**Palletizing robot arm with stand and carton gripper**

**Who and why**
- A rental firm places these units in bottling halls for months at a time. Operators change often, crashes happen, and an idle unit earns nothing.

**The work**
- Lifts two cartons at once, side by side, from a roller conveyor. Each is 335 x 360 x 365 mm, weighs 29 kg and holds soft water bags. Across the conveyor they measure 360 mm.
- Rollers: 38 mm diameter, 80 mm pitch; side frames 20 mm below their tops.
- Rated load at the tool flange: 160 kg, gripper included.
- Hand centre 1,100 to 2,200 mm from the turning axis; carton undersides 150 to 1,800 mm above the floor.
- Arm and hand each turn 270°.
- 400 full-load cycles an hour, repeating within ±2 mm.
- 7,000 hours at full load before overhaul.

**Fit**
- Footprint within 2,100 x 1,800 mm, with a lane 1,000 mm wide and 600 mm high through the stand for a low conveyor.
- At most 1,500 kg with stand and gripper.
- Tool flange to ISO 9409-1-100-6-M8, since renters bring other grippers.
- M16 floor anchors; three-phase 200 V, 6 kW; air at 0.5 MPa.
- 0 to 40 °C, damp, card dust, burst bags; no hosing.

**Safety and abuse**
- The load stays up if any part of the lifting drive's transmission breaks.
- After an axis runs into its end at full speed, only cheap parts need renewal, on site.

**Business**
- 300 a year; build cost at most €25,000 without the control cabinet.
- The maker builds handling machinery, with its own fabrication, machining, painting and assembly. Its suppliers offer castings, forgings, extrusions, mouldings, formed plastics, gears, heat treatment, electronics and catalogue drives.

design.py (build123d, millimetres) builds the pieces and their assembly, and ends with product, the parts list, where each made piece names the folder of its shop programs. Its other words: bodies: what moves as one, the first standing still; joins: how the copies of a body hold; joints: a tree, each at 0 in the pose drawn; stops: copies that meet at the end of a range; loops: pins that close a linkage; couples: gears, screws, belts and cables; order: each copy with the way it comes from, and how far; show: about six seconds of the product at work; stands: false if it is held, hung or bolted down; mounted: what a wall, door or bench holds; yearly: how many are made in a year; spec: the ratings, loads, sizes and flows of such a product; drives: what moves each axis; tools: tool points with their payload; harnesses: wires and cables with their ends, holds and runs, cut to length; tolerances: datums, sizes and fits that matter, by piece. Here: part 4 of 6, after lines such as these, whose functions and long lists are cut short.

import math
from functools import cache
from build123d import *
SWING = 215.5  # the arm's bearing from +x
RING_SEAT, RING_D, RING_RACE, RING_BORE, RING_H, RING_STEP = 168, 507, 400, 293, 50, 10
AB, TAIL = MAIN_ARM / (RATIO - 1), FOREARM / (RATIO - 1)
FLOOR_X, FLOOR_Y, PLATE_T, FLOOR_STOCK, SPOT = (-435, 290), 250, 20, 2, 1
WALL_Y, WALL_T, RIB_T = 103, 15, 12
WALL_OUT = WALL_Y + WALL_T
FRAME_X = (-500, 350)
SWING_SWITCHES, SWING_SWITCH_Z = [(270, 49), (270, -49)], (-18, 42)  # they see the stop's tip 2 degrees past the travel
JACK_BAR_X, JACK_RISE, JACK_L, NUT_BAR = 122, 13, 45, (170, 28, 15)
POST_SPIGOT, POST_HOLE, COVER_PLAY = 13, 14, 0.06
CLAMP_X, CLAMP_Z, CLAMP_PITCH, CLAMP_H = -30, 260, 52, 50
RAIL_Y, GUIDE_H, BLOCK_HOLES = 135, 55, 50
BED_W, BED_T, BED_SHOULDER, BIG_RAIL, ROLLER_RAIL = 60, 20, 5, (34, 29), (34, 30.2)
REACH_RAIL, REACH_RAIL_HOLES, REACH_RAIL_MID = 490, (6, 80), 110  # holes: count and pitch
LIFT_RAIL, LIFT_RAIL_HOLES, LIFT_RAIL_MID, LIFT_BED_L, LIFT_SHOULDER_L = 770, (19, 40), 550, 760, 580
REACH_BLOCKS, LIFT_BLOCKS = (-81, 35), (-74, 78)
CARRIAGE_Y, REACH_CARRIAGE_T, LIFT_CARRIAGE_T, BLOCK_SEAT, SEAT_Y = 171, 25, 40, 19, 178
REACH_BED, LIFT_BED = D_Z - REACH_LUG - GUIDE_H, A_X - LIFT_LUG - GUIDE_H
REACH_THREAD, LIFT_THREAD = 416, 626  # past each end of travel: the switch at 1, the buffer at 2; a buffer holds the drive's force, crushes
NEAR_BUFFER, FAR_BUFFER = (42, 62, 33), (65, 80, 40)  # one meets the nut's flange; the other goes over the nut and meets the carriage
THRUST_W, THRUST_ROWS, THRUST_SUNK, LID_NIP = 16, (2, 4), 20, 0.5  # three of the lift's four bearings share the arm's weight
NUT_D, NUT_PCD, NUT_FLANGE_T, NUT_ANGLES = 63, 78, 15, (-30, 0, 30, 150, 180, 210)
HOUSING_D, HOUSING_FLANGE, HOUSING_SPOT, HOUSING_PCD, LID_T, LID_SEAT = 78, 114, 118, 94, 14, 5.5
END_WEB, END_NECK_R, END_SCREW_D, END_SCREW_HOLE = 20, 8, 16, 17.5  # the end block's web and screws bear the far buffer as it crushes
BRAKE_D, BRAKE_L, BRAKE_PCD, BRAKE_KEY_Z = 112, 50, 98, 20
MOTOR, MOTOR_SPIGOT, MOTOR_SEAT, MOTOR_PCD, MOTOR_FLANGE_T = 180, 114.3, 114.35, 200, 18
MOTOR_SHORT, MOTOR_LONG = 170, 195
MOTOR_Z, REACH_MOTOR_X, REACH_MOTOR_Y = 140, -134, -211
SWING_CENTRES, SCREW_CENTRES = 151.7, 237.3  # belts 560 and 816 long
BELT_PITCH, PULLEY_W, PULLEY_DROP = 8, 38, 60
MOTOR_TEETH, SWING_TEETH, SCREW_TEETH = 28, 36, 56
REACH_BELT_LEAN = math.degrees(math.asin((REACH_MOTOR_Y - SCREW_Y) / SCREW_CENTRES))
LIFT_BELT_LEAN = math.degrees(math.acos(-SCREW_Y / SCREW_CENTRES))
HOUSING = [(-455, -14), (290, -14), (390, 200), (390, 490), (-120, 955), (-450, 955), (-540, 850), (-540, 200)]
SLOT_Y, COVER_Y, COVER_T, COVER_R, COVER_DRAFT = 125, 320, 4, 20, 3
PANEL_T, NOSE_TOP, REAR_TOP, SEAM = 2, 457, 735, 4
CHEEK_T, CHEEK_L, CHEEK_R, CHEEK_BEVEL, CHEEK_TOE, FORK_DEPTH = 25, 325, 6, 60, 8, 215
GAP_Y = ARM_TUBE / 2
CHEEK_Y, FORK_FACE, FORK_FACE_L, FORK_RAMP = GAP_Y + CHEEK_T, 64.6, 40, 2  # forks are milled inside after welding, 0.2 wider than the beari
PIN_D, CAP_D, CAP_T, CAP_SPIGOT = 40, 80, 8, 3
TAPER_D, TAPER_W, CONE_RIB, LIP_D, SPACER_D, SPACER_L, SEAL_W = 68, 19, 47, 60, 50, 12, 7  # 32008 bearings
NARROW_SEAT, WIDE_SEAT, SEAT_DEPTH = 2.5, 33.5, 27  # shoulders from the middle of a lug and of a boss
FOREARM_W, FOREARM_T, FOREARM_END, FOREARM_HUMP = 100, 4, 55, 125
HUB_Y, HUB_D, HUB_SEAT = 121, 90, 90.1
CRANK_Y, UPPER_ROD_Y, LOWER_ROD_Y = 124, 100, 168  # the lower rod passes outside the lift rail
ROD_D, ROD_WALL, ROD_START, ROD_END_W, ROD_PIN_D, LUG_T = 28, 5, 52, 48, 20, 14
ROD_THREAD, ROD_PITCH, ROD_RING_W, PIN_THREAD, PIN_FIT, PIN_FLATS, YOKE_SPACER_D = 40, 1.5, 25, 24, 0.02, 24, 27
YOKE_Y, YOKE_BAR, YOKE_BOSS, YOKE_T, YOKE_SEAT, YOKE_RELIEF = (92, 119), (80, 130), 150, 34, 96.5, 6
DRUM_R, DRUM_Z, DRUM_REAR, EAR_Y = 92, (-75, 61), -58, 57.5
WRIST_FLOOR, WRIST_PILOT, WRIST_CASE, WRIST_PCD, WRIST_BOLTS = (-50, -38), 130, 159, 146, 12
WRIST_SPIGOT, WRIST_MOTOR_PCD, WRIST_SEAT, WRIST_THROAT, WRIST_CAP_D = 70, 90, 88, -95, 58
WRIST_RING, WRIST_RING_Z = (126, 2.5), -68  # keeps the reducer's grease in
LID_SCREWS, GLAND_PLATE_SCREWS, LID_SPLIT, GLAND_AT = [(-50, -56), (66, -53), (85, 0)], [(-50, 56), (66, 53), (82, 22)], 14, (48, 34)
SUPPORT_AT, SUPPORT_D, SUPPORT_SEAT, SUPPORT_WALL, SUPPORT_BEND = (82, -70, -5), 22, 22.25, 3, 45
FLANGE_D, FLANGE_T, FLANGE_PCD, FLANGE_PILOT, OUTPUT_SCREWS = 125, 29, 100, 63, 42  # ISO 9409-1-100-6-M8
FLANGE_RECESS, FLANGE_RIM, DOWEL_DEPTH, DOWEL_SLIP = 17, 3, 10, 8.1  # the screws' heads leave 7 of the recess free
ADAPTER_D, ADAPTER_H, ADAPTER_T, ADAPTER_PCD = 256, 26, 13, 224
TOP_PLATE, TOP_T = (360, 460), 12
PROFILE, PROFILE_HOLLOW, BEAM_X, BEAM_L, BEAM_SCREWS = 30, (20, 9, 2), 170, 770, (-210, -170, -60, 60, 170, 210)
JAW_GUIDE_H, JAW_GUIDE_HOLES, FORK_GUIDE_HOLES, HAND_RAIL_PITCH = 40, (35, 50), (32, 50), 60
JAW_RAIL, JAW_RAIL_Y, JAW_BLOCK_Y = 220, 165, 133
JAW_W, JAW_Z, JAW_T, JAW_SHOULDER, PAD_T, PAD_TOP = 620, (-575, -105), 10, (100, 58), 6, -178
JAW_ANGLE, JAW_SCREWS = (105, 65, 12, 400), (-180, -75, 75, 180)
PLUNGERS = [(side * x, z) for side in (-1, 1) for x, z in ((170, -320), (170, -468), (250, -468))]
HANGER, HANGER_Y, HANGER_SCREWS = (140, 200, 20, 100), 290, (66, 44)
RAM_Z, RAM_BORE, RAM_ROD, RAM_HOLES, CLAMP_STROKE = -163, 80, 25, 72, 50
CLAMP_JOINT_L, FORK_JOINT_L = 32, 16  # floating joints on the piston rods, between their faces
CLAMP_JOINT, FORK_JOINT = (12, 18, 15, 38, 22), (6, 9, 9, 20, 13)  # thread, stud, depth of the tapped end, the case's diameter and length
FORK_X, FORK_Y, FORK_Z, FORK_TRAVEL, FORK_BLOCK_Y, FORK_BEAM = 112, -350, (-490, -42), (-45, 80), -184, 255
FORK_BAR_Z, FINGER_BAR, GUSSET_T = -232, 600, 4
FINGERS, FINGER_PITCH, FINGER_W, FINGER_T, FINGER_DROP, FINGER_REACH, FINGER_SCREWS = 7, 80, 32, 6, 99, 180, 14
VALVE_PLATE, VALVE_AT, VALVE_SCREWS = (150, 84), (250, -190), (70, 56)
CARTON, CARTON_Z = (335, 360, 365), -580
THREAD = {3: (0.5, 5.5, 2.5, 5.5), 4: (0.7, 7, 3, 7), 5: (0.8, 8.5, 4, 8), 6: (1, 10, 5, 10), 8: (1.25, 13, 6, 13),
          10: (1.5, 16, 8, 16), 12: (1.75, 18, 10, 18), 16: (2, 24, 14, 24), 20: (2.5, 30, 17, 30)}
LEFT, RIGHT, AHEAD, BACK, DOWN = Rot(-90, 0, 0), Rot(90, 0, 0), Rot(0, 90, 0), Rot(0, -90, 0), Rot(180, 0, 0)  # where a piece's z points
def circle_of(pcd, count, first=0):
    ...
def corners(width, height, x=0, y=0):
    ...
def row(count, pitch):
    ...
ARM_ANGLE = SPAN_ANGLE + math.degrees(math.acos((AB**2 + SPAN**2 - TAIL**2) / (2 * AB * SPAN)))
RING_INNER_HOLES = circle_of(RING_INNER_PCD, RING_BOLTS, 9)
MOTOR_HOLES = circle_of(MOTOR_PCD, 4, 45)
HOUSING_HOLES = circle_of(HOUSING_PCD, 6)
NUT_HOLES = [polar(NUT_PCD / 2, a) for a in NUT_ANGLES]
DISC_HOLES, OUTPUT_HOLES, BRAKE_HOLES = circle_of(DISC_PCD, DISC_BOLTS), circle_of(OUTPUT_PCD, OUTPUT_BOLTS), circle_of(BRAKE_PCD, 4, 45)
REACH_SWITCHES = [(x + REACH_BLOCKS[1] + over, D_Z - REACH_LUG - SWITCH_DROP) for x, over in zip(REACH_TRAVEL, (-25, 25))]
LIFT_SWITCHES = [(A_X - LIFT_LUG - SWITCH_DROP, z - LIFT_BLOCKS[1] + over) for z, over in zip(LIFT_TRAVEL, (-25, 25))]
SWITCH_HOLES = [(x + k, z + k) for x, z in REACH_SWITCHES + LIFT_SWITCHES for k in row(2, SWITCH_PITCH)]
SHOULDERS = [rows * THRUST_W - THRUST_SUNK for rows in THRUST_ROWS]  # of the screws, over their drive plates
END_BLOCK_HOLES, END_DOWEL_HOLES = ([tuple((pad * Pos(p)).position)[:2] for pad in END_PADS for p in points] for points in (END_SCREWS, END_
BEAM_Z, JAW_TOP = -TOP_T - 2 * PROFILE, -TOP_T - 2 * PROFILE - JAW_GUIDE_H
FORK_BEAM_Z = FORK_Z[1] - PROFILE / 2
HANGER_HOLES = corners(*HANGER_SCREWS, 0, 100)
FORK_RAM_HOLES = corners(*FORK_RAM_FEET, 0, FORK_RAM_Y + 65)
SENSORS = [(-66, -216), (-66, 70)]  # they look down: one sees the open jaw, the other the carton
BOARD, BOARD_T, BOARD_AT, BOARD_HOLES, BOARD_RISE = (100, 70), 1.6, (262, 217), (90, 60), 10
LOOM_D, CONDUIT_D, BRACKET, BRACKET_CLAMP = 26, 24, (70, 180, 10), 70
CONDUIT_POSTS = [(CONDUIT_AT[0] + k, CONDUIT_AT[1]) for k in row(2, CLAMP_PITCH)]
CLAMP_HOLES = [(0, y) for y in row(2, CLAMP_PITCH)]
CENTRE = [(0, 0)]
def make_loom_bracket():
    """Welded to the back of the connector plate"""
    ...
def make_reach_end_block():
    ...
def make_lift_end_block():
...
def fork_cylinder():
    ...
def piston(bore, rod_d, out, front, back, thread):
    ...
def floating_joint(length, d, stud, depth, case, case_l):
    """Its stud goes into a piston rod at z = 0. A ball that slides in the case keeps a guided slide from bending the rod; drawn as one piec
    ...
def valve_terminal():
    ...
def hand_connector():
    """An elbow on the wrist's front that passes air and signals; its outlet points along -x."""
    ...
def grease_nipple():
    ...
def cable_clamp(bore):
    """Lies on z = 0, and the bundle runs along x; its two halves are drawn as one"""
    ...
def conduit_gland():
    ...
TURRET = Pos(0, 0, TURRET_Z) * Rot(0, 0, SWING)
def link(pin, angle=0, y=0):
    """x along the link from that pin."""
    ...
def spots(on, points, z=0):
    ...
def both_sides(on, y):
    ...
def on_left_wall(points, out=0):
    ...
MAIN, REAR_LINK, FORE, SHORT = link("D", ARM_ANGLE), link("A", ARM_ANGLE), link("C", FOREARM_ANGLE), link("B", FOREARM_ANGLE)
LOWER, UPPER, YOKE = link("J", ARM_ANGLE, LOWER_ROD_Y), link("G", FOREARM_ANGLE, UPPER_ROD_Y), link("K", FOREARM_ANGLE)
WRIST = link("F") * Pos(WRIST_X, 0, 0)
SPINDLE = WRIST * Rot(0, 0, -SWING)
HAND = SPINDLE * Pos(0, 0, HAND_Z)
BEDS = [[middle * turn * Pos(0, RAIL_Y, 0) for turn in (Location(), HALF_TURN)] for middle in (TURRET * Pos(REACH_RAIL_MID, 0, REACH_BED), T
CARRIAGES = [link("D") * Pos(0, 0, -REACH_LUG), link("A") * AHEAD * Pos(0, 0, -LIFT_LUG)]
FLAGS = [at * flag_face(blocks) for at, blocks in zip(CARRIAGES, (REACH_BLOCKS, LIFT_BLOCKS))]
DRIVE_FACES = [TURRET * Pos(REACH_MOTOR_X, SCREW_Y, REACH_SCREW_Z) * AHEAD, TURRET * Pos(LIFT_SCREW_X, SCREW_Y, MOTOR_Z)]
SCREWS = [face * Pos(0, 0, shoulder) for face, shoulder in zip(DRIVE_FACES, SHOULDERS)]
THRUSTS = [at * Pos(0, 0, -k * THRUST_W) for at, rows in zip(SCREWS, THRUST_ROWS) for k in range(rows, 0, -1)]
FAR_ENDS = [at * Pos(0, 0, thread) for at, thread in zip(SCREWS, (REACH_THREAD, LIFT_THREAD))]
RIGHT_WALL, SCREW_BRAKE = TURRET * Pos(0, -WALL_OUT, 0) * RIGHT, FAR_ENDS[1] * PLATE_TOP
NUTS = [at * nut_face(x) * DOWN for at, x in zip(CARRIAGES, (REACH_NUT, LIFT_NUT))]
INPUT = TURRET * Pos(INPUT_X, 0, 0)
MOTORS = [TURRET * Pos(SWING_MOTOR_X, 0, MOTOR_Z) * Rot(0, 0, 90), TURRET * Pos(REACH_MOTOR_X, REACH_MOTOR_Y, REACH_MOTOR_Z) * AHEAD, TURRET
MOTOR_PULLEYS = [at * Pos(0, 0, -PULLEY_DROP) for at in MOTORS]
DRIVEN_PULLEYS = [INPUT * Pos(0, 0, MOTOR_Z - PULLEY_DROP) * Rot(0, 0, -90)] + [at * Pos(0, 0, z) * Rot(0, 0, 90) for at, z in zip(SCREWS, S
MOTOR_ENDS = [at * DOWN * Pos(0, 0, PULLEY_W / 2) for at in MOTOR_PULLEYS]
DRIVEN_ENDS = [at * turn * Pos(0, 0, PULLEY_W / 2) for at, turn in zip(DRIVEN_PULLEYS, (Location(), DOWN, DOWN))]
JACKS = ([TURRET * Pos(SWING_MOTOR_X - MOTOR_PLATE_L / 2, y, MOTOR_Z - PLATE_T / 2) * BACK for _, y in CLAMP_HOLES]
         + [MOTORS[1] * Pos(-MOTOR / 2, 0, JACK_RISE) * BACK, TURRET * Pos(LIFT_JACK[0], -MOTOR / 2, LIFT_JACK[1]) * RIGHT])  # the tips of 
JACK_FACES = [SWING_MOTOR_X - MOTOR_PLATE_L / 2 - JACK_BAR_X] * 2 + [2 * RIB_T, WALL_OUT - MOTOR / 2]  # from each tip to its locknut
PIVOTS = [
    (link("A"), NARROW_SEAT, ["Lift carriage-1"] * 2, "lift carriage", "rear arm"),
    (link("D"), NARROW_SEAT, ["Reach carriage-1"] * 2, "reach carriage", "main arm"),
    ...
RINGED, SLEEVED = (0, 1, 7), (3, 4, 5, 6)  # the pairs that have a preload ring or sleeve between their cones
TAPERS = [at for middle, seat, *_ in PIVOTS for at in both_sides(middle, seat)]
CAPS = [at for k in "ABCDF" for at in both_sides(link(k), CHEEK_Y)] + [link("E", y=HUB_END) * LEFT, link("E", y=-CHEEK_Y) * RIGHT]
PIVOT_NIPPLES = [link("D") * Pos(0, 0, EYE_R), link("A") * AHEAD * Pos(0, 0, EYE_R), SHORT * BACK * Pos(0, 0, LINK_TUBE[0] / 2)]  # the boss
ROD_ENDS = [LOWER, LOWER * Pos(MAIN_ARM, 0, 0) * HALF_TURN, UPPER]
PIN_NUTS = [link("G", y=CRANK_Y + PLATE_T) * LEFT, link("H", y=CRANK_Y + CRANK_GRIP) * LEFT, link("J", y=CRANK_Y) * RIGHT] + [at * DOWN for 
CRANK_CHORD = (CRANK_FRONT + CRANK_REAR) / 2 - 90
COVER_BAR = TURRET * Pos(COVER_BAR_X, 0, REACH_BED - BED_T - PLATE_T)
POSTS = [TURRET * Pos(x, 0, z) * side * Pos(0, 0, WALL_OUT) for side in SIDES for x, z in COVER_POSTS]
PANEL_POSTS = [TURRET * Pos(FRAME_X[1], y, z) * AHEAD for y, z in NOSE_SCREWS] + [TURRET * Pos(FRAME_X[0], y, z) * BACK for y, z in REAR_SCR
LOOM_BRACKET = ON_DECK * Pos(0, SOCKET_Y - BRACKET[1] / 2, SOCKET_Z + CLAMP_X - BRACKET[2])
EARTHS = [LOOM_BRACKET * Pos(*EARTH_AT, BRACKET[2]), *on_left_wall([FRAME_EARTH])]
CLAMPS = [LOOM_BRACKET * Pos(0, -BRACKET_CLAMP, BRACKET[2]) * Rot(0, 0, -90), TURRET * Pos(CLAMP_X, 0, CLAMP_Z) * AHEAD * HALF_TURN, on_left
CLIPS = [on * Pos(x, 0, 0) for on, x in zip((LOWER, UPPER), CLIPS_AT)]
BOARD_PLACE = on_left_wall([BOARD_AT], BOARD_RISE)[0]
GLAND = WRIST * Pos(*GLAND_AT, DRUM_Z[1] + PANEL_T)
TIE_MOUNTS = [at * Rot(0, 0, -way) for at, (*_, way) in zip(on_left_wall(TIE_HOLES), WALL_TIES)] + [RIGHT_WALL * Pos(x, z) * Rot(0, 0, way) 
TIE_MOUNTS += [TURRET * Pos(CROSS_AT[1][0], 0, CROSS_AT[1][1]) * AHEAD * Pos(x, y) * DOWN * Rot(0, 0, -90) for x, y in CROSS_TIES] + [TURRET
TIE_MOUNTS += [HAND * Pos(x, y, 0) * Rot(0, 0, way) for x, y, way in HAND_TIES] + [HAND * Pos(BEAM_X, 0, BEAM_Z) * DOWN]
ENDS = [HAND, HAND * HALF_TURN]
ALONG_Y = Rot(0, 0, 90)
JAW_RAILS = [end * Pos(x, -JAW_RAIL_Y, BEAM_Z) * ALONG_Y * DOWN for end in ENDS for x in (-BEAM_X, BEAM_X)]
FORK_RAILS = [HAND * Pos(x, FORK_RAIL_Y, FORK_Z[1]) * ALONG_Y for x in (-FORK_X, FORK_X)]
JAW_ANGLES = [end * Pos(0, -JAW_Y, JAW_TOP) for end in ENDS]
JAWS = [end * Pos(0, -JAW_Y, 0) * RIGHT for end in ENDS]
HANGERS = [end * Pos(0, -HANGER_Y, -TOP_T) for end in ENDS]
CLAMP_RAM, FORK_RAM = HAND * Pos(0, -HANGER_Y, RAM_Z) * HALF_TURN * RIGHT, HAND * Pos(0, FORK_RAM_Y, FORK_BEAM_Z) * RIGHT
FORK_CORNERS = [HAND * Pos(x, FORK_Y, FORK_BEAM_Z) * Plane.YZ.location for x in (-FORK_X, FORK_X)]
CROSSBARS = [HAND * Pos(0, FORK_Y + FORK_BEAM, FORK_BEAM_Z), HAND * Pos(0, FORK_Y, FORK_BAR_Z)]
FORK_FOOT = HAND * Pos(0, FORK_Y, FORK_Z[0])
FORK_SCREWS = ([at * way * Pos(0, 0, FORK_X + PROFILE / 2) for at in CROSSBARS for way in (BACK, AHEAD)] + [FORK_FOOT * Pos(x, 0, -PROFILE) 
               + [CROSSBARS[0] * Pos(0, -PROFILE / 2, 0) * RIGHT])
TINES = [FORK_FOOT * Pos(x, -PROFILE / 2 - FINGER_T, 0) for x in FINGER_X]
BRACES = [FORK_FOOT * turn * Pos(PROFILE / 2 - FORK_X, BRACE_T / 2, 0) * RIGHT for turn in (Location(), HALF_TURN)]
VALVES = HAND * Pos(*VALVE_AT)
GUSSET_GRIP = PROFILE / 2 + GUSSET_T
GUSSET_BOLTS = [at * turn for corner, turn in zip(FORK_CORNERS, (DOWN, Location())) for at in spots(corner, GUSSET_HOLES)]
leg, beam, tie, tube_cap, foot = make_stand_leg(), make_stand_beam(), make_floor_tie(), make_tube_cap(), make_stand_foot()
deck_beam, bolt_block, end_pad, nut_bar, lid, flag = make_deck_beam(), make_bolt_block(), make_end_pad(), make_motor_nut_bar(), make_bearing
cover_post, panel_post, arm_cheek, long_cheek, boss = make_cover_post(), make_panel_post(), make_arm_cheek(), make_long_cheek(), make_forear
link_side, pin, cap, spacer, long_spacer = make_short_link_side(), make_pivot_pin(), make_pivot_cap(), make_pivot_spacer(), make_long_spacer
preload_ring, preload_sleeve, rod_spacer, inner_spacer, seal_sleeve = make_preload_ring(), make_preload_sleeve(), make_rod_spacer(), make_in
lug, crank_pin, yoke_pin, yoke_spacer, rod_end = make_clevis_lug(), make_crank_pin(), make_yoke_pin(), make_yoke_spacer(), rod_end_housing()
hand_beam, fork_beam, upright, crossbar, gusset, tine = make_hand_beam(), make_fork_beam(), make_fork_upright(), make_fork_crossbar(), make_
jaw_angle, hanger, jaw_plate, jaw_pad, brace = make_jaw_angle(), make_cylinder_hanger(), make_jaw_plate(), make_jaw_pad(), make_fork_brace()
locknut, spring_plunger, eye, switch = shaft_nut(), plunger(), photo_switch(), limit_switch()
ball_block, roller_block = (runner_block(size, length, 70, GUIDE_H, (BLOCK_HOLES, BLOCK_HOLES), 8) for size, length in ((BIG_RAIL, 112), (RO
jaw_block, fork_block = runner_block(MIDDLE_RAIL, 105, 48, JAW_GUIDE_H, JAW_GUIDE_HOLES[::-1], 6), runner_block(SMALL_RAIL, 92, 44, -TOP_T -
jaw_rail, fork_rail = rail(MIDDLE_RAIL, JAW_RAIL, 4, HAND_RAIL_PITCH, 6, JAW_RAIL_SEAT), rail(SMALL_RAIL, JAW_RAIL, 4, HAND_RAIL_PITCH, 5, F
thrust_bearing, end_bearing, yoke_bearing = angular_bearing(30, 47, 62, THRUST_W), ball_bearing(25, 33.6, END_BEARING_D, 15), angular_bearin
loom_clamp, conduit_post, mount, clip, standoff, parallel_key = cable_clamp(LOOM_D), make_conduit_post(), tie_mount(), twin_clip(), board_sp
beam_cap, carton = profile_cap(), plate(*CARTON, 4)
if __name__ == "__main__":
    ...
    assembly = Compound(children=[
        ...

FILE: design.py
        MOTORS[0] * servo_stator(MOTOR_SHORT, 28),  # Swing motor-1
        MOTORS[0] * servo_rotor(MOTOR_SHORT),  # Swing rotor-1
        MOTORS[1] * servo_stator(MOTOR_SHORT, 28),  # Reach motor-1
        MOTORS[1] * servo_rotor(MOTOR_SHORT),  # Reach rotor-1
        MOTORS[2] * servo_stator(MOTOR_LONG, 44),  # Lift motor-1
        MOTORS[2] * servo_rotor(MOTOR_LONG),  # Lift rotor-1
        *[at * cap_screw(12, 35) for at in spots(MOTORS[0], MOTOR_HOLES, MOTOR_FLANGE_T)],  # Swing motor screw
        *[at * cap_screw(12, 55) for on in MOTORS[1:] for at in spots(on, MOTOR_HOLES, MOTOR_FLANGE_T)],  # Motor bolt
        *[on * Pos(0, y, -PLATE_T) * DOWN * nut_bar for on in MOTORS[1:] for _, y in MOTOR_HOLES[1:3]],  # Motor nut bar
        *[at * Pos(0, 0, JACK_L) * hex_bolt(8, JACK_L) for at in JACKS],  # Jack screw
        *[at * Pos(0, 0, face) * nut(8, 6.8) for at, face in zip(JACKS, JACK_FACES)],  # Jack locknut
        *[at * pulley(MOTOR_TEETH, 35, 1) for at in MOTOR_PULLEYS],  # Motor pulley
        DRIVEN_PULLEYS[0] * pulley(SWING_TEETH, 25, -1),  # Swing pulley-1
        *[at * pulley(SCREW_TEETH, 25, -1) for at in DRIVEN_PULLEYS[1:]],  # Driven pulley
        *[at * ring(13.5, 44, 4) for at in MOTOR_ENDS],  # Motor end washer
        *[at * Pos(0, 0, 4) * cap_screw(12, 25) for at in MOTOR_ENDS],  # Motor end screw
        *[at * ring(11, 34, 3) for at in DRIVEN_ENDS],  # Pulley end washer
        *[at * Pos(0, 0, 3) * hex_bolt(10, 25) for at in DRIVEN_ENDS],  # Pulley end screw
        *[at * BACK * Pos(0, 0, bore / 2 + 12) * stud(8, 12) for places, bore in ((MOTOR_PULLEYS, 35), (DRIVEN_PULLEYS, 25)) for at in places],  # Pulley set screw
        INPUT * Pos(0, 0, MOTOR_Z - PULLEY_DROP) * belt(SWING_TEETH, SWING_CENTRES),  # Swing belt-1
        SCREWS[0] * Pos(0, 0, SCREW_PULLEYS[0]) * Rot(0, 0, REACH_BELT_LEAN) * belt(SCREW_TEETH, SCREW_CENTRES),  # Reach belt-1
        SCREWS[1] * Pos(0, 0, SCREW_PULLEYS[1]) * Rot(0, 0, 90 + LIFT_BELT_LEAN) * belt(SCREW_TEETH, SCREW_CENTRES),  # Lift belt-1

        SCREWS[0] * Rot(0, 0, 90) * ball_screw(REACH_THREAD, SCREW_PULLEYS[0], False),  # Reach ball screw-1
        NUTS[0] * ball_nut(),  # Reach ball nut-1
        SCREWS[1] * Rot(0, 0, 90) * ball_screw(LIFT_THREAD, SCREW_PULLEYS[1], True),  # Lift ball screw-1
        NUTS[1] * ball_nut(),  # Lift ball nut-1
        *[at * parallel_key for at in DRIVEN_PULLEYS[1:] + [SCREW_BRAKE * Pos(0, 0, BRAKE_KEY_Z) * Rot(0, 0, 90)]],  # Shaft key
        *[at * DOWN * cap_screw(8, 30) for on in NUTS for at in spots(on, NUT_HOLES, -NUT_FLANGE_T)],  # Nut flange screw
        SCREWS[0] * make_reach_housing(),  # Reach housing-1
        SCREWS[1] * make_lift_housing(),  # Lift housing-1
        *[at * lid for at in SCREWS],  # Bearing lid
        *[at * cap_screw(8, 35) for at in spots(SCREWS[0], HOUSING_HOLES, LID_SEAT)],  # Reach housing screw
        *[at * cap_screw(8, 70) for at in spots(SCREWS[1], HOUSING_HOLES, LID_SEAT)],  # Lift housing screw
        *[at * thrust_bearing[0] for at in THRUSTS],  # Thrust bearing outer
        *[at * thrust_bearing[1] for at in THRUSTS],  # Thrust bearing inner
        *[at * Pos(0, 0, -THRUST_SUNK - 12) * locknut for at in DRIVE_FACES],  # Shaft nut
        FAR_ENDS[0] * make_reach_end_block(),  # Reach end block-1
        FAR_ENDS[1] * make_lift_end_block(),  # Lift end block-1
        *[at * Pos(0, 0, 2.5) * end_bearing[0] for at in FAR_ENDS],  # End bearing outer
        *[at * Pos(0, 0, 2.5) * end_bearing[1] for at in FAR_ENDS],  # End bearing inner
        *[at * DOWN * hex_bolt(END_SCREW_D, 50) for at in spots(RIGHT_WALL, END_BLOCK_HOLES, -WALL_T)],  # End block screw
        *[at * dowel(12, 40) for at in spots(RIGHT_WALL, END_DOWEL_HOLES, -WALL_T)],  # End block dowel
        *[at * Pos(0, 0, LID_T) * ring(*NEAR_BUFFER) for at in SCREWS],  # Near buffer
        *[at * Pos(0, 0, -END_WEB) * DOWN * ring(*FAR_BUFFER) for at in FAR_ENDS],  # Far buffer
        SCREW_BRAKE * screw_brake(),  # Lift brake-1
        SCREW_BRAKE * Rot(0, 0, 90) * screw_brake_hub(),  # Lift brake hub-1
        *[at * cap_screw(6, 65) for at in spots(SCREW_BRAKE, BRAKE_HOLES, BRAKE_L)],  # Brake screw
        *[at * rail(BIG_RAIL, REACH_RAIL, *REACH_RAIL_HOLES, 8, RAIL_SEAT) for at in BEDS[0]],  # Reach rail
        *[at * rail(ROLLER_RAIL, LIFT_RAIL, *LIFT_RAIL_HOLES, 8, RAIL_SEAT) for at in BEDS[1]],  # Lift rail
        *[at * Pos(x, 0, RAIL_SEAT) * cap_screw(8, 30) for beds, holes in zip(BEDS, (REACH_RAIL_HOLES, LIFT_RAIL_HOLES)) for at in beds for x in row(*holes)],  # Rail screw
        *[CARRIAGES[0] * Pos(x, y, 0) * ball_block for y in (RAIL_Y, -RAIL_Y) for x in REACH_BLOCKS],  # Reach block
        *[CARRIAGES[1] * Pos(x, y, 0) * roller_block for y in (RAIL_Y, -RAIL_Y) for x in LIFT_BLOCKS],  # Lift block
        CARRIAGES[0] * make_reach_carriage(),  # Reach carriage-1
        CARRIAGES[1] * make_lift_carriage(),  # Lift carriage-1
        *[at * cap_screw(8, 30) for on, blocks in zip(CARRIAGES, (REACH_BLOCKS, LIFT_BLOCKS)) for at in spots(on, block_holes(blocks), BLOCK_SEAT)],  # Block screw
        *[at * flag for at in FLAGS],  # Switch flag
        *[at * button_screw(5, 10) for on in FLAGS for at in spots(on, FLAG_HOLES, 3)],  # Flag screw
        *[at * ALONG_Y * switch for at in on_left_wall(REACH_SWITCHES + LIFT_SWITCHES)],  # Limit switch
        *[at * cap_screw(5, 20) for at in on_left_wall(SWITCH_HOLES, 10)],  # Limit switch screw
        TURRET * Pos(0, 0, REACH_BED - BED_T) * make_slot_cover(),  # Slot cover-1
        *[at * button_screw(5, 10) for at in spots(TURRET, SLOT_COVER_HOLES, REACH_BED - BED_T + PANEL_T)],  # Slot cover screw
        *[at * button_screw(8, 12) for at in spots(COVER_BAR, CLAMP_HOLES, PLATE_T + PANEL_T)],  # Cover bar screw

        MAIN * AHEAD * make_main_arm_tube(),  # Main arm tube-1
        REAR_LINK * Pos(AB + FORK_DEPTH, 0, 0) * AHEAD * make_rear_arm_tube(),  # Rear arm tube-1
        *[at * arm_cheek for on in (MAIN, link("E", ARM_ANGLE + 180), link("C", ARM_ANGLE + 180)) for at in both_sides(on, GAP_Y)],  # Arm cheek
        *[at * long_cheek for at in both_sides(REAR_LINK, GAP_Y)],  # Long cheek
        *[link(k, ARM_ANGLE) * Pos(-FORK_DEPTH, 0, 0) * AHEAD * tube_cap for k in "EC"],  # Arm end plate
        FORE * Pos(0, FOREARM_W / 2, 0) * RIGHT * make_forearm_left(),  # Forearm left-1
        FORE * Pos(0, -FOREARM_W / 2, 0) * LEFT * make_forearm_right(),  # Forearm right-1
        FORE * make_forearm_strap(),  # Forearm strap-1
        *[link(k) * LEFT * boss for k in "CEF"],  # Forearm boss
        *[at * link_side for at in both_sides(SHORT, LINK_Y)],  # Short link side
        SHORT * Pos(TAIL / 2, -LINK_Y, 0) * LEFT * make_short_link_web(),  # Short link web-1
        SHORT * LEFT * make_short_link_tube(),  # Short link tube-1
        *[at * DOWN * seal_sleeve for at in TAPERS[4:6]],  # Seal sleeve
        *[at * taper_cup() for at in TAPERS],  # Pivot bearing cup
        *[at * taper_cone() for at in TAPERS],  # Pivot bearing cone
        *[at * Pos(0, 0, SEAT_DEPTH - SEAL_W) * lip_seal() for at in TAPERS],  # Pivot seal
        *[at * Pos(0, 0, TAPER_W) * long_spacer for at in TAPERS[:2]],  # Long spacer
        *[at * Pos(0, 0, TAPER_W) * inner_spacer for at in TAPERS[2:4]],  # Inner spacer
        *[at * Pos(0, 0, TAPER_W) * spacer for at in TAPERS[4:]],  # Pivot spacer
        *[PIVOTS[k][0] * LEFT * Pos(0, 0, -NARROW_SEAT) * preload_ring for k in RINGED],  # Preload ring
        *[PIVOTS[k][0] * LEFT * Pos(0, 0, -WIDE_SEAT) * preload_sleeve for k in SLEEVED],  # Preload sleeve
        *[link(k) * LEFT * pin for k in "ABCDF"],  # Pivot pin
        link("E") * LEFT * make_elbow_pin(),  # Elbow pin-1
        *[at * cap for at in CAPS],  # Pivot cap
        *[at * Pos(0, 0, CAP_T) * sunk_screw(30) for at in CAPS],  # Cap screw

        link("E", y=CRANK_Y + PLATE_T) * RIGHT * make_crank_plate(),  # Crank plate-1
        link("E", y=HUB_Y) * LEFT * make_crank_hub(),  # Crank hub-1
        link("G", CRANK_CHORD + 180, CRANK_Y) * RIGHT * lug,  # Clevis lug-1
        link("H", CRANK_CHORD, CRANK_Y + PLATE_T) * LEFT * lug,  # Clevis lug-2
        link("D", y=CRANK_Y + PLATE_T) * RIGHT * make_level_bracket(),  # Level bracket-1

        *[at * DOWN * cap_screw(10, 30) for at in spots(CARRIAGES[0], LEVEL_HOLES, 11)],  # Level bracket screw
        LOWER * Pos(ROD_START, 0, 0) * AHEAD * make_lower_rod(),  # Lower rod-1
        UPPER * Pos(ROD_START, 0, 0) * AHEAD * make_upper_rod(),  # Upper rod-1
        *[at * LEFT * rod_end for at in ROD_ENDS],  # Rod end
        *[at * LEFT * rod_end_ring() for at in ROD_ENDS],  # Rod end ring
        *[at * rod_spacer for on in ROD_ENDS for at in both_sides(Pos(on.position) * Rot(0, 0, SWING), ROD_RING_W / 2)],  # Rod spacer
        *[at * Pos(ROD_START, 0, 0) * BACK * nut(20, 10) for at in ROD_ENDS],  # Rod locknut
        *[YOKE * YOKE_ROD_FACE * Pos(0, 0, z) * nut(20, 10) for z in (0, 10)],  # Stud locknut
        YOKE * YOKE_ROD_FACE * Pos(0, 0, 50) * stud(20, 80),  # Yoke stud-1
        link("G", y=CRANK_Y + PLATE_T - CRANK_GRIP) * RIGHT * crank_pin,  # Crank pin-1
        link("H", y=CRANK_Y) * RIGHT * crank_pin,  # Crank pin-2
        link("J", y=CRANK_Y + LEVEL_GRIP) * LEFT * make_level_pin(),  # Level pin-1
        *[at * yoke_pin for at in both_sides(YOKE, FORK_FACE + YOKE_GRIP)],  # Yoke pin
        *[at * ring(17, 30, 3) for at in PIN_NUTS],  # Pin washer
        *[at * Pos(0, 0, 3) * lock_nut(16, 13, 16.4) for at in PIN_NUTS],  # Pin nut
        YOKE * make_yoke(),  # Yoke-1
        *[at * yoke_bearing[0] for at in both_sides(YOKE, YOKE_SEAT)],  # Yoke bearing outer
        *[at * yoke_bearing[1] for at in both_sides(YOKE, YOKE_SEAT)],  # Yoke bearing inner
        *[at * yoke_spacer for at in both_sides(YOKE, CHEEK_Y)],  # Yoke spacer

        WRIST * make_wrist_body(),  # Wrist body-1
        WRIST * Pos(0, 0, WRIST_FLOOR[1]) * wrist_stator(),  # Wrist motor-1
        WRIST * Pos(0, 0, WRIST_FLOOR[1]) * wrist_rotor(),  # Wrist rotor-1
        *[at * cap_screw(6, 20) for at in spots(WRIST, circle_of(WRIST_MOTOR_PCD, 4, 45), WRIST_FLOOR[1] + 8)],  # Wrist motor screw
        WRIST * Pos(0, 0, WRIST_FLOOR[1]) * wrist_input_gear(),  # Wrist input gear-1
        WRIST * Pos(0, 0, WRIST_FLOOR[1]) * GEAR_SCREW * Pos(0, 0, 17.5) * stud(5, 8),  # Gear set screw-1
        WRIST * wrist_reducer_case(),  # Wrist reducer case-1
        WRIST * Pos(0, 0, WRIST_RING_Z) * o_ring(*WRIST_RING),  # Wrist O-ring-1
        SPINDLE * wrist_reducer_output(),  # Wrist reducer output-1
        *[at * DOWN * cap_screw(6, 30) for at in spots(WRIST, WRIST_HOLES, DRUM_Z[0] - 20)],  # Wrist reducer screw
        WRIST * Pos(0, 0, DRUM_Z[1]) * make_wrist_lid(),  # Wrist lid-1
        WRIST * Pos(0, 0, DRUM_Z[1]) * make_gland_plate(),  # Gland plate-1
        *[at * button_screw(4, 10) for at in spots(WRIST, LID_SCREWS + GLAND_PLATE_SCREWS, DRUM_Z[1] + PANEL_T)],  # Wrist lid screw
        WRIST * Pos(*SUPPORT_AT) * make_hose_support(),  # Hose support-1
        WRIST * SUPPORT_SCREW * Pos(0, 0, SUPPORT_D / 2 + 12) * stud(8, 12),  # Support set screw-1
        WRIST * HAND_PORT * hand_connector(),  # Hand connector-1
        *[at * grease_nipple() for at in both_sides(WRIST * Pos(0, 0, GREASE_PORTS[0][1]), DRUM_R - 0.5) + PIVOT_NIPPLES],  # Grease nipple
        HAND * Pos(0, 0, ADAPTER_H) * make_tool_flange(),  # Tool flange-1
        *[at * DOWN * cap_screw(10, 30) for at in spots(HAND, circle_of(OUTPUT_SCREWS, 6), ADAPTER_H + FLANGE_RECESS)],  # Tool flange screw
        HAND * Pos(*FLANGE_DOWEL[0], ADAPTER_H - 12) * dowel(8, 20),  # Flange dowel-1
        HAND * Pos(*HAND_DOWEL[0], -DOWEL_DEPTH) * dowel(8, 20),  # Flange dowel-2
        HAND * make_hand_adapter(),  # Hand adapter-1
        *[at * DOWN * cap_screw(8, 25) for at in spots(HAND, FLANGE_HOLES, ADAPTER_T)],  # Adapter screw

        HAND * Pos(0, 0, -TOP_T) * make_top_plate(),  # Top plate-1
        *[at * cap_screw(8, 25) for at in spots(HAND, circle_of(ADAPTER_PCD, 8, 22.5), ADAPTER_T)],  # Top plate screw
        *[HAND * Pos(x, 0, BEAM_Z + PROFILE) * RIGHT * hand_beam for x in (-BEAM_X, BEAM_X)],  # Hand beam
        *[at * beam_cap for x in (-BEAM_X, BEAM_X) for at in both_sides(HAND * Pos(x, 0, BEAM_Z + PROFILE), BEAM_L / 2)],  # Beam end cap
        *[HAND * Pos(x, y, 5 if x > 0 and y in BEAM_SCREWS[:2] else 0) * button_screw(6, 35) for x, y in BEAM_HOLES],  # Beam screw
        *[at * jaw_rail for at in JAW_RAILS],  # Jaw rail
        *[at * fork_rail for at in FORK_RAILS],  # Fork rail
        *[at * Pos(x, 0, JAW_RAIL_SEAT) * cap_screw(6, 35) for at in JAW_RAILS for x in HAND_RAIL_HOLES],  # Jaw rail screw
        *[at * Pos(x, 0, FORK_RAIL_SEAT) * cap_screw(5, 30) for at in FORK_RAILS for x in HAND_RAIL_HOLES],  # Fork rail screw
        *[end * Pos(x, -JAW_BLOCK_Y, JAW_TOP) * ALONG_Y * DOWN * jaw_block for end in ENDS for x in (-BEAM_X, BEAM_X)],  # Jaw block
        *[HAND * Pos(x, FORK_BLOCK_Y, -TOP_T) * ALONG_Y * fork_block for x in (-FORK_X, FORK_X)],  # Fork block
        *[at * button_screw(5, 18) for at in spots(HAND, FORK_BLOCK_HOLES)],  # Fork block screw
        *[at * jaw_angle for at in JAW_ANGLES],  # Jaw angle
        *[at * DOWN * cap_screw(6, 20) for on in JAW_ANGLES for at in spots(on, JAW_BLOCK_HOLES, -JAW_ANGLE[2])],  # Jaw block screw
        *[at * jaw_plate for at in JAWS],  # Jaw plate
        *[at * Pos(x, RAM_Z, -JAW_ANGLE[2]) * DOWN * cap_screw(8, 22) for at in JAWS for x in JAW_SCREWS],  # Jaw screw
        *[at * Pos(0, PAD_Z, -PAD_T) * jaw_pad for at in JAWS],  # Jaw pad
        *[at * spring_plunger for at in spots(JAWS[0], PLUNGERS, JAW_T)],  # Pad plunger
        *[at * ring(16.4, 40, 14) for at in spots(JAWS[0], PLUNGERS, JAW_T)],  # Plunger bush
        *[at * hanger for at in HANGERS],  # Cylinder hanger
        *[at * DOWN * cap_screw(8, 35) for on in HANGERS for at in spots(on, HANGER_HOLES, -HANGER[2])],  # Hanger screw
        CLAMP_RAM * clamp_cylinder(),  # Clamp cylinder-1
        CLAMP_RAM * piston(RAM_BORE, RAM_ROD, CLAMP_ROD, -30, 12 + CLAMP_STROKE - CLAMP_RAM_L, 12),  # Clamp piston-1
        CLAMP_RAM * Pos(0, 0, CLAMP_ROD) * floating_joint(CLAMP_JOINT_L, *CLAMP_JOINT),  # Clamp floating joint-1
        JAWS[0] * Pos(0, RAM_Z, -JAW_ANGLE[2]) * DOWN * cap_screw(12, 35),  # Clamp joint screw-1
        *[at * cap_screw(10, 35) for at in spots(CLAMP_RAM, corners(RAM_HOLES, RAM_HOLES), HANGER[2])],  # Clamp cylinder screw
        JAWS[1] * Pos(0, RAM_Z, JAW_T) * make_jaw_stay(),  # Jaw stay-1
        JAWS[1] * Pos(0, RAM_Z, -JAW_ANGLE[2]) * DOWN * cap_screw(12, 40),  # Jaw centre screw-1
        HANGERS[1] * Pos(0, 0, RAM_Z + TOP_T) * RIGHT * ring(13, 35, 5),  # Stay washer-1
        HANGERS[1] * Pos(0, -5, RAM_Z + TOP_T) * RIGHT * cap_screw(12, 40),  # Jaw centre screw-2
        *[HAND * Pos(x, FORK_Y + PROFILE / 2, FORK_BEAM_Z) * LEFT * fork_beam for x in (-FORK_X, FORK_X)],  # Fork beam
        *[FORK_FOOT * Pos(x, 0, 0) * upright for x in (-FORK_X, FORK_X)],  # Fork upright
        *[at * Pos(0, 0, z) * gusset for at in FORK_CORNERS for z in (PROFILE / 2, -GUSSET_GRIP)],  # Fork gusset
        *[at * Pos(0, 0, GUSSET_GRIP) * cap_screw(6, 50) for at in GUSSET_BOLTS],  # Gusset bolt
        *[at * DOWN * Pos(0, 0, GUSSET_GRIP) * lock_nut(6, 5.2, 7) for at in GUSSET_BOLTS],  # Gusset nut
        *[at * Pos(PROFILE / 2 - FORK_X, 0, 0) * AHEAD * crossbar for at in CROSSBARS],  # Fork crossbar
        *[at * ring(6.6, 22, 2) for at in FORK_SCREWS],  # Fork washer
        *[at * Pos(0, 0, 2) * cap_screw(6, 45) for at in FORK_SCREWS[:-1]],  # Fork screw
        FORK_FOOT * Pos(-FINGER_BAR / 2, 0, -PROFILE / 2) * AHEAD * make_tine_bar(),  # Tine bar-1
        *[at * brace for at in BRACES],  # Fork brace
        *[at * seat * cap_screw(6, 30) for at in BRACES for seat in BRACE_SEATS],  # Brace screw
        *[at * ALONG_Y * tine for at in TINES],  # Fork tine
        *[at * Pos(x, 0, -PROFILE / 2) * RIGHT * cap_screw(6, 30) for at in TINES for x in row(2, FINGER_SCREWS)],  # Tine screw
        FORK_RAM * fork_cylinder(),  # Fork cylinder-1
        FORK_RAM * piston(32, 12, FORK_ROD, FORK_TRAVEL[0] - 20, 12 + FORK_TRAVEL[1] - FORK_RAM_L, 6),  # Fork piston-1
        FORK_RAM * Pos(0, 0, FORK_ROD) * floating_joint(FORK_JOINT_L, *FORK_JOINT),  # Fork floating joint-1
        FORK_SCREWS[-1] * Pos(0, 0, 2) * cap_screw(6, 40),  # Fork joint screw-1
        *[at * DOWN * cap_screw(5, 14) for at in spots(HAND, FORK_RAM_HOLES, -TOP_T - 6)],  # Fork cylinder screw
        HAND * Pos(VALVE_PLATE_X, VALVE_AT[1], 0) * make_valve_plate(),  # Valve plate-1
        VALVES * valve_terminal(),  # Valve terminal-1
        *[at * cap_screw(5, 14) for at in spots(VALVES, corners(*VALVE_SCREWS), 5)],  # Valve screw
        *[at * eye for at in spots(HAND, SENSORS, -TOP_T)],  # Photo switch
        *[at * DOWN * cap_screw(4, 16) for at in spots(HAND, SENSOR_HOLES, -TOP_T - 6)],  # Photo switch screw
        *[HAND * Pos(x, 0, CARTON_Z) * carton for x in row(2, CARTON[0])],  # Carton

        LOOM_BRACKET * make_loom_bracket(),  # Loom bracket-1
        *[at * ring(6.4, 11, 0.7) for at in EARTHS],  # Earth lock washer
        *[at * Pos(0, 0, 0.7) * cap_screw(6, 10) for at in EARTHS],  # Earth screw
        *[at * loom_clamp for at in CLAMPS[:2]],  # Loom clamp
        *[at * conduit_post for at in on_left_wall(CONDUIT_POSTS)],  # Conduit post
        CLAMPS[2] * cable_clamp(CONDUIT_D),  # Conduit clamp-1
        *[at * cap_screw(8, 60) for on in CLAMPS for at in spots(on, CLAMP_HOLES, CLAMP_H)],  # Clamp screw
        *[at * mount for at in TIE_MOUNTS],  # Tie mount
        *[at * Pos(0, 0, 3) * button_screw(5, 10) for at in TIE_MOUNTS[:-1]],  # Tie mount screw
        TIE_MOUNTS[-1] * Pos(0, 0, 3) * button_screw(5, 18),  # Beam tie screw-1
        *[at * AHEAD * clip for at in CLIPS],  # Conduit clip
        GLAND * conduit_gland(),  # Conduit gland-1
        GLAND * Pos(0, 0, -PANEL_T - 6) * nut(25, 6, 30),  # Gland nut-1
        *[at * standoff for at in spots(BOARD_PLACE, corners(*BOARD_HOLES), -BOARD_RISE)],  # Board spacer
        BOARD_PLACE * make_junction_board(),  # Junction board-1
        *[at * cap_screw(3, 6) for at in spots(BOARD_PLACE, corners(*BOARD_HOLES), BOARD_T)],  # Board screw

        *[at * cover_post for at in POSTS],  # Cover post
        *[at * panel_post for at in PANEL_POSTS],  # Panel post
        TURRET * make_left_cover(),  # Left cover-1
        TURRET * make_right_cover(),  # Right cover-1
        TURRET * make_nose_panel(),  # Nose panel-1
        TURRET * make_rear_panel(),  # Rear panel-1
        *[at * Pos(0, 0, COVER_Y + COVER_PLAY - WALL_OUT) * ring(8.4, 24, 2) for at in POSTS],  # Cover washer
        *[at * Pos(0, 0, COVER_Y + COVER_PLAY - WALL_OUT + 2) * button_screw(8, 16) for at in POSTS],  # Cover screw
        *[at * Pos(0, 0, HOUSING[2][0] - FRAME_X[1]) * button_screw(8, 16) for at in PANEL_POSTS],  # Cover screw
    ])


# ---------------------------------------------------------------- product

CREAM, BLUE, BLACK = "#ece7d6 paint", "#1e50a8 paint", "#202226 paint"
S235, S355, C45, ALLOY, TURNING = "mild steel S235", "structural steel S355", "steel C45", "alloy steel 42CrMo4", "free-cutting steel 11SMnPb30"
SHEET, AL, AL_PROFILE, AL_CAST = "steel DC01", "aluminium 6061-T6", "aluminium 6063-T6", "aluminium A356"
IRON, DUCTILE, NBR, ABS = "cast iron", "ductile iron", "rubber NBR", "ABS"


def point(on, x=0, y=0, z=0):
    return [round(v, 3) for v in (on * Pos(x, y, z)).position]


def heading(on, x=0, y=0, z=0):
    return [round(v, 6) for v in ((on * Pos(x, y, z)).position - on.position).normalized()]


def ids(name, first, last=None):
    """Copies 1 to first, or first to last."""
    return [f"{name}-{k}" for k in (range(first, last + 1) if last else range(1, first + 1))]


def one(*names):
    return [f"{name}-1" for name in names]


def made(material, finish, *names):
    return {name: {"folder": name.lower().replace(" ", "_"), "material": material, "finish": finish} for name in names}


def standard(size, *names, **more):
    return {name: {"bought": size, **more} for name in names}


def unit(bought, finish, grams, threads=(), material="steel"):
    return {"bought": bought, "finish": finish, "material": material, "grams": grams, "threads": list(threads)}


def tapped(points, d, z0, z1, pitch=None, male=False):
    return [{"male": male, "d": d, "pitch": pitch or THREAD[d][0], "from": [x, y, z0], "to": [x, y, z1]} for x, y in points]


def joint_threads(length, d, stud, depth):
    return tapped(CENTRE, d, 0, -stud, male=True) + tapped(CENTRE, d, length, length - depth)


def set_screw_thread(teeth, bore):
    return [{"male": False, "d": 8, "pitch": 1.25, "from": [-tip_radius(teeth), 0, 0], "to": [-bore / 2, 0, 0]}]


SLEWING = "sealed four-point slewing ring bearing 293 x 507 x 60, raceway 400"
SWING_GEAR = "hollow cycloidal reducer with pulley input, RV-155C class, ratio 100, 1470 N m"
WRIST_GEAR = "cycloidal reducer with moment bearing for 1660 N m and seal, RV-42N class, ratio 81, 412 N m"
SERVO = "AC servo motor 200 V 2.9 kW, 21 A, 18.6 N m, 45 N m peak, 3000 rpm, 17-bit absolute encoder, 24 V brake 43 N m"
LIFT_SERVO = "AC servo motor 200 V 4.4 kW, 32 A, 28.4 N m, 71 N m peak, 3000 rpm, 17-bit absolute encoder, 24 V brake 43 N m"
WRIST_SERVO = "flat AC servo motor 200 V 750 W, 2.4 N m, 7.2 N m peak, 5000 rpm, 17-bit absolute encoder, 24 V brake 2.4 N m"
HOLDING_BRAKE = "spring-applied holding brake 24 V 30 W, 70 N m, bore 25 with keyway"
CRUSH_RING = "crash absorber of wound aluminium honeycomb, pre-crushed, 85 kN"
PLATED = "thin dense chrome plated"  # against damp and burst bags
REACH_SET = f"ground ball screw 40 x 20 with flanged nut and wipers, thread {REACH_THREAD}, {PLATED}"
LIFT_SET = f"ground two-start ball screw 40 x 20, Ca 58 kN, flanged nut, wipers, thread {LIFT_THREAD}, {PLATED}"
REACH_GUIDE, LIFT_GUIDE = (f"profile rail guide {kind}, size 35, rail {n} with two blocks, {PLATED}" for kind, n in (("HGH35CA", REACH_RAIL), ("on rollers RGH35CA", LIFT_RAIL)))
JAW_GUIDE, FORK_GUIDE = (f"profile rail guide HGH{size}HA, size {size}, rail {JAW_RAIL} with one block, {PLATED}" for size in (25, 20))
TAPER, THRUST, ROD_END = "tapered roller bearing 32008, 40 x 68 x 19", "sealed angular contact ball bearing 7206 B, 30 x 62 x 16", "sealed roller bearing rod end, bore 20, M20 x 1.5"
YOKE_BEARING = "sealed double-row angular contact ball bearing 3204, 20 x 47 x 20.6"
CLAMP_AIR, FORK_AIR = "air cylinder, bore 80, stroke 60, 5 bar, with speed controls and piloted check valves", "air cylinder on feet, bore 32, stroke 125, 5 bar, with speed controls"
BLOCK_THREADS = tapped(corners(BLOCK_HOLES, BLOCK_HOLES), 8, 0, -12.8)
JOURNAL_THREADS = [tapped(CENTRE, 30, 1 - shoulder - THRUST_SUNK, -20 - shoulder - THRUST_SUNK, 1.5, male=True) + tapped(CENTRE, 10, z - SHAFT_END, z - SHAFT_END + SHAFT_THREAD) for shoulder, z in zip(SHOULDERS, SCREW_PULLEYS)]
ROTOR_THREAD = tapped(CENTRE, 12, -MOTOR_SHAFT, SHAFT_THREAD - MOTOR_SHAFT)

# Screws in tapped metal take thread lock, but for those of covers and earth studs; at the wrist motor it also seals the holes, and a liquid gasket the flange
pieces = {
    **made(S235, BLUE, "Stand foot", "Stand leg", "Stand beam", "Deck beam", "Bolt block", "Floor tie", "Tube cap", "Deck", "Connector plate", "Loom bracket", "Crank plate", "Crank hub", "Clevis lug", "Level bracket", "Lower rod", "Upper rod"),
    **made(S355, BLUE, "Swing stop"),
    **made(IRON, BLUE, "Base", "Turntable"),
    **made(DUCTILE, BLUE, "Reach carriage", "Lift carriage"),
    **made(S235, BLACK, "Floor plate", "Cross plate", "Clamp bar", "Cover bar", "Reach bed", "Lift bed", "Reach drive plate", "Drive gusset", "Lift bracket", "Frame rib", "Lift motor shelf", "Jack lug", "End pad"),
    **made(S355, BLACK, "Side wall", "Swing dog"),
    "Jack bar": {"folder": "clamp_bar", "material": S235, "finish": BLACK},
    **made(SHEET, BLACK, "Slot cover"),
    **made(S235, "blackened steel", "Swing motor plate", "Motor nut bar"),
    **made(S355, "blackened steel", "Reach end block", "Lift end block", "Torque disc"),
    **made(C45, "blackened steel", "Reach housing", "Lift housing", "Bearing lid", "Torque hub"),
    **made(S235, "zinc steel", "Switch flag"),
    **made(S355, CREAM, "Main arm tube", "Rear arm tube", "Arm cheek", "Long cheek", "Forearm boss", "Short link side", "Short link web", "Short link tube"),
    **made(S235, CREAM, "Forearm left", "Forearm right", "Forearm strap", "Hose support"),
    "Arm end plate": {"folder": "tube_cap", "material": S235, "finish": CREAM},
    **made(ALLOY, "steel", "Pivot pin", "Elbow pin", "Crank pin", "Level pin", "Yoke pin"),
    **made(C45, "steel", "Pivot spacer", "Long spacer", "Inner spacer", "Seal sleeve", "Preload ring", "Preload sleeve", "Rod spacer", "Yoke spacer"),
    **made(C45, BLUE, "Pivot cap"),
    **made(AL_CAST, BLUE, "Yoke"),
    **made(AL_CAST, CREAM, "Wrist body"),
    **made(SHEET, "#c9ccd4 paint", "Wrist lid", "Gland plate"),
    **made(C45, CREAM, "Tool flange"),
    **made(AL, CREAM, "Hand adapter"),
    **made(AL, "aluminium", "Top plate", "Jaw plate", "Jaw angle", "Cylinder hanger", "Jaw stay", "Fork gusset", "Fork brace", "Valve plate"),
    **made(AL_PROFILE, "aluminium", "Hand beam", "Fork beam", "Fork upright", "Fork crossbar", "Tine bar"),
    **made(NBR, "#1d2b2a rubber", "Jaw pad"),
    **made(S355, "zinc steel", "Fork tine"),
    **made(TURNING, "zinc steel", "Cover post", "Panel post", "Conduit post"),
    **made("FR4", "green plastic", "Junction board"),
    **made(ABS, "#ece7d6 plastic", "Left cover", "Right cover"),
    **made(SHEET, CREAM, "Nose panel", "Rear panel"),

    **standard("ISO4017 M20x220", "Base bolt"), **standard("ISO7089 M20", "Base washer"),
    **standard("ISO4035 M20x1.5", "Rod locknut"), **standard("ISO4035 M20", "Stud locknut"), **standard("ROD M20x80", "Yoke stud"),
    **standard("ISO4762 M16x80", "Reducer output screw"), **standard("ISO7089 M16", "Pin washer", "Reducer output washer"),
    **standard("ISO4762 M12x100", "Frame screw"), **standard("ISO4762 M12x70", "Ring screw", "Turntable screw"), **standard("ISO4762 M12x55", "Motor bolt"),
    **standard("ISO4017 M16x50", "End block screw"), **standard("ISO4762 M12x40", "Jaw centre screw"), **standard("ISO4762 M12x35", "Swing motor screw", "Clamp joint screw"),
    **standard("ISO4762 M12x25", "Motor end screw"), **standard("ISO10642 M12x30", "Cap screw"), **standard("ISO2338 12x40", "End block dowel"),
    **standard("ISO7089 M10", "Motor plate shim", "Motor plate washer"), **standard("ISO4762 M10x45", "Reducer case screw"), **standard("ISO4762 M8x60", "Clamp screw"), **standard("ISO4762 M3x6", "Board screw"),
    **standard("ISO4762 M10x35", "Clamp cylinder screw", "Motor plate screw"), **standard("ISO4762 M10x30", "Level bracket screw", "Tool flange screw"),
    **standard("ISO4762 M10x20", "Torque disc screw"), **standard("ISO4017 M10x25", "Pulley end screw"), **standard("ISO4017 M10x14", "Deck bolt"),
    **standard("ISO4762 M8x70", "Lift housing screw"), **standard("ISO4762 M8x35", "Reach housing screw", "Hanger screw"), **standard("ISO4762 M8x30", "Nut flange screw", "Rail screw", "Block screw"),
    **standard("ISO4762 M8x25", "Top plate screw", "Adapter screw"), **standard("ISO4762 M8x22", "Jaw screw"), **standard("ISO4017 M8x45", "Jack screw"), **standard("ISO4032 M8", "Jack locknut"),
    **standard("ISO7380 M8x16", "Cover screw", finish=CREAM), **standard("ISO7380 M8x12", "Cover bar screw"),
    **standard("ISO4026 M8x12", "Pulley set screw", "Support set screw"), **standard("ISO2338 8x20", "Flange dowel"),
    **standard("ISO4762 M6x65", "Brake screw"), **standard("ISO4762 M6x50", "Gusset bolt"), **standard("ISO4762 M6x45", "Fork screw"), **standard("ISO4762 M6x40", "Fork joint screw"), **standard("ISO4762 M6x35", "Jaw rail screw"),
    **standard("ISO4762 M6x30", "Wrist reducer screw", "Tine screw", "Brace screw"), **standard("ISO4762 M6x20", "Wrist motor screw", "Jaw block screw"),
    **standard("ISO4762 M6x14", "Connector plate screw"), **standard("ISO4762 M6x10", "Earth screw"), **standard("ISO7380 M6x35", "Beam screw"), **standard("ISO7040 M6", "Gusset nut"),
    **standard("ISO4762 M5x30", "Fork rail screw"), **standard("ISO4762 M5x20", "Limit switch screw"), **standard("ISO4762 M5x14", "Fork cylinder screw", "Valve screw"),
    **standard("ISO7380 M5x18", "Fork block screw", "Beam tie screw"), **standard("ISO7380 M5x10", "Flag screw", "Slot cover screw", "Tie mount screw"),
    **standard("ISO4026 M5x8", "Gear set screw"), **standard("ISO4762 M4x16", "Photo switch screw"), **standard("ISO4762 M4x8", "Socket screw"), **standard("ISO7380 M4x10", "Wrist lid screw"),
    **standard("ORING 126x2.5", "Wrist O-ring"), **standard("BEARING 6205", "End bearing outer", "End bearing inner"),

    "Slewing ring outer": unit(SLEWING, BLUE, 26000),
    "Slewing ring inner": unit(SLEWING, BLUE, 22000, tapped(RING_INNER_HOLES, 12, RING_H + RING_STEP, RING_H + RING_STEP - 32)),
    "Swing reducer case": unit(SWING_GEAR, "blackened steel", 16000),
    "Swing reducer output": unit(SWING_GEAR, "steel", 20000, tapped(OUTPUT_HOLES, 16, OUTPUT_Z, OUTPUT_Z + 32)),
    "Swing centre gear": unit(SWING_GEAR, "steel", 2350),
    "Swing reducer input": unit(SWING_GEAR, "steel", 480, tapped(CENTRE, 10, INPUT_TOP, INPUT_TOP - SHAFT_THREAD)),
    **{f"{axis} motor": unit(SERVO, "black paint", 12500) for axis in ("Swing", "Reach")},
    **{f"{axis} rotor": unit(SERVO, "steel", 7000, ROTOR_THREAD) for axis in ("Swing", "Reach")},
    "Lift motor": unit(LIFT_SERVO, "black paint", 15000), "Lift rotor": unit(LIFT_SERVO, "steel", 8500, ROTOR_THREAD),
    "Wrist motor": unit(WRIST_SERVO, "#c9ccd4 paint", 2300), "Wrist rotor": unit(WRIST_SERVO, "steel", 750),

    "Wrist reducer case": unit(WRIST_GEAR, CREAM, 2700),
    "Wrist reducer output": unit(WRIST_GEAR, "steel", 3500, tapped(circle_of(OUTPUT_SCREWS, 6), 10, WRIST_OUT, WRIST_OUT + 22)),
    "Wrist input gear": unit(WRIST_GEAR, "steel", 130, [{"male": False, "d": 5, "pitch": 0.8, "from": point(GEAR_SCREW, z=GEAR_HUB / 2), "to": point(GEAR_SCREW, z=9.5)}]),
    "Motor pulley": unit("timing pulley 28-8M-30, bore 35, keyway", "steel", 800, set_screw_thread(MOTOR_TEETH, 35)),
    "Swing pulley": unit("timing pulley 36-8M-30, bore 25, keyway", "steel", 1600, set_screw_thread(SWING_TEETH, 25)),
    "Driven pulley": unit("timing pulley 56-8M-30, bore 25, keyway", "steel", 4300, set_screw_thread(SCREW_TEETH, 25)),
    **{f"{axis} belt": unit(f"toothed belt {length}-8M-30, carbon cord", "black rubber", round(length / 7), material="rubber") for axis, length in (("Swing", 560), ("Reach", 816), ("Lift", 816))},
    "Reach ball screw": unit(REACH_SET, "chrome", 4500, JOURNAL_THREADS[0]), "Reach ball nut": unit(REACH_SET, "chrome", 1600),
    "Lift ball screw": unit(LIFT_SET, "chrome", 6800, JOURNAL_THREADS[1]), "Lift ball nut": unit(LIFT_SET, "chrome", 1600),
    "Thrust bearing outer": unit(THRUST, "steel", 110), "Thrust bearing inner": unit(THRUST, "steel", 90),
    "Shaft nut": unit("precision locknut M30 x 1.5", "blackened steel", 80, tapped(CENTRE, 30, 0, 12, 1.5)),
    "Reach rail": unit(REACH_GUIDE, "chrome", 3100), "Reach block": unit(REACH_GUIDE, "chrome", 1450, BLOCK_THREADS),
    "Lift rail": unit(LIFT_GUIDE, "chrome", 4700), "Lift block": unit(LIFT_GUIDE, "chrome", 1570, BLOCK_THREADS),
    "Jaw rail": unit(JAW_GUIDE, "chrome", 710), "Jaw block": unit(JAW_GUIDE, "chrome", 690, tapped(corners(*JAW_GUIDE_HOLES[::-1]), 6, 0, -9.6)),
    "Fork rail": unit(FORK_GUIDE, "chrome", 490), "Fork block": unit(FORK_GUIDE, "chrome", 390, tapped(corners(*FORK_GUIDE_HOLES[::-1]), 5, 0, -8)),
    "Yoke bearing outer": unit(YOKE_BEARING, "steel", 90), "Yoke bearing inner": unit(YOKE_BEARING, "steel", 70),
    "Lift brake": unit(HOLDING_BRAKE, "black paint", 2600), "Lift brake hub": unit(HOLDING_BRAKE, "steel", 500),
    "Pivot bearing cup": unit(TAPER, "steel", 90), "Pivot bearing cone": unit(TAPER, "steel", 180),
    "Pivot seal": unit("lip seal 50 x 68 x 7, NBR", "black rubber", 14, material="rubber NBR"),
    "Rod end": unit(ROD_END, "zinc steel", 260, [{"male": True, "d": 20, "pitch": ROD_PITCH, "from": [31, 0, 0], "to": [78, 0, 0]}]), "Rod end ring": unit(ROD_END, "steel", 80),
    "Swing buffer": unit("hollow urethane buffer 30 x 70 x 35, 95 Shore A", "black rubber", 130, material="rubber"),
    "Near buffer": unit(f"{CRUSH_RING}, 42 x 62 x 33, 1.9 kJ in 23 mm", "aluminium", 40, material="aluminium"),
    "Far buffer": unit(f"{CRUSH_RING}, 65 x 80 x 40, 2.3 kJ in 28 mm", "aluminium", 50, material="aluminium"),
    "Swing switch": unit("inductive proximity switch M18 x 1, 24 V, two-wire, normally closed, with lead", "nickel", 70, tapped(CENTRE, 18, SWING_SWITCH_Z[0], SWING_SWITCH_Z[1] - 6, 1, male=True), "brass"),
    "Swing switch nut": unit("sensor nut M18 x 1", "nickel", 8, tapped(CENTRE, 18, 0, 4, 1), "brass"),
    "Limit switch": unit("inductive limit switch 24 V, two-wire, normally closed, with lead", "#d9a514 plastic", 70, material="PBT"),
    "Power socket": unit("heavy-duty panel socket, size 24 B, six modules of 4 poles, 830 V 40 A, to 10 mm2", "grey paint", 340, material="aluminium"),
    "Signal socket": unit("heavy-duty panel socket, size 10 B, 42 poles, 250 V 10 A", "grey paint", 200, material="aluminium"),
    "Air union": unit("push-in bulkhead union for 8 mm hose, M16 x 1", "nickel", 45, tapped(CENTRE, 16, 0, -14, 1, male=True), "brass"),
    "Hand connector": unit("bulkhead elbow for one air line and 8 signal poles, M24 x 1.5", CREAM, 90, tapped(CENTRE, 24, 0, -12, 1.5, male=True), "aluminium"),
    "Grease nipple": unit("grease nipple DIN 71412 A, M8", "zinc steel", 5, tapped(CENTRE, 8, 0, -6, male=True)),
    "Pin nut": unit("all-metal locknut ISO 7042, M16", "zinc steel", 35, tapped(CENTRE, 16, 0, 16.4)),
    "Fork washer": unit("wide washer ISO 7094, 6.6 x 22 x 2", "zinc steel", 5),
    "Stay washer": unit("heavy washer DIN 6340, 13 x 35 x 5", "blackened steel", 32),
    "Cover washer": unit("wide washer ISO 7093, 8.4 x 24 x 2", CREAM, 6),
    "Earth lock washer": unit("serrated lock washer DIN 6798 A, 6.4 x 11 x 0.7", "zinc steel", 0.4),
    "Deck washer": unit("heavy washer DIN 6340, 10.5 x 28 x 4", "zinc steel", 17),
    "Motor end washer": unit("wide washer ISO 7094, 13.5 x 44 x 4", "zinc steel", 43),
    "Pulley end washer": unit("wide washer ISO 7094, 11 x 34 x 3", "zinc steel", 19),
    "Shaft key": unit("parallel key DIN 6885 B 8 x 7 x 32", "steel", 14),
    "Loom clamp": unit(f"two-piece cable clamp, bore {LOOM_D}", "#2c6b45 plastic", 70, material="PP"),
    "Conduit clamp": unit("two-piece cable clamp, bore 24", "#2c6b45 plastic", 66, material="PP"),
    "Conduit clip": unit("hinged twin clip 28 / 24", "stainless steel", 55, material="stainless steel 304"),
    "Conduit gland": unit("conduit gland NW 19, M25 x 1.5", "black plastic", 14, tapped(CENTRE, 25, 0, -10, 1.5, male=True), "PA6"),
    "Gland nut": unit("gland locknut M25 x 1.5", "nickel", 12, tapped(CENTRE, 25, 0, 6, 1.5), "brass"),
    "Tie mount": unit("screw-on cable tie mount", "white plastic", 2, material="PA6"),
    "Board spacer": unit("hexagon spacer M3 x 10, male and female", "nickel", 2, tapped(CENTRE, 3, 0, -6, male=True) + tapped(CENTRE, 3, BOARD_RISE, BOARD_RISE - 7), "brass"),
    "Beam end cap": unit("end cap with a ribbed peg for 30 x 60 profile", "black plastic", 6, material="PA6"),
    "Pad plunger": unit("spring plunger M16 with collar", "stainless steel", 190, tapped(CENTRE, 16, 14, -JAW_T, male=True)),
    "Plunger bush": unit("rubber bush 16 x 40 x 14", "#5a3322 rubber", 25, material="rubber"),
    "Clamp cylinder": unit(CLAMP_AIR, "aluminium", 1900, tapped(corners(RAM_HOLES, RAM_HOLES), 10, 0, -18), "aluminium"),
    "Clamp piston": unit(CLAMP_AIR, "chrome", 900, tapped(CENTRE, 12, CLAMP_ROD, CLAMP_ROD - 24)),
    "Fork cylinder": unit(FORK_AIR, "aluminium", 640, material="aluminium"),
    "Fork piston": unit(FORK_AIR, "chrome", 200, tapped(CENTRE, 6, FORK_ROD, FORK_ROD - 24)),
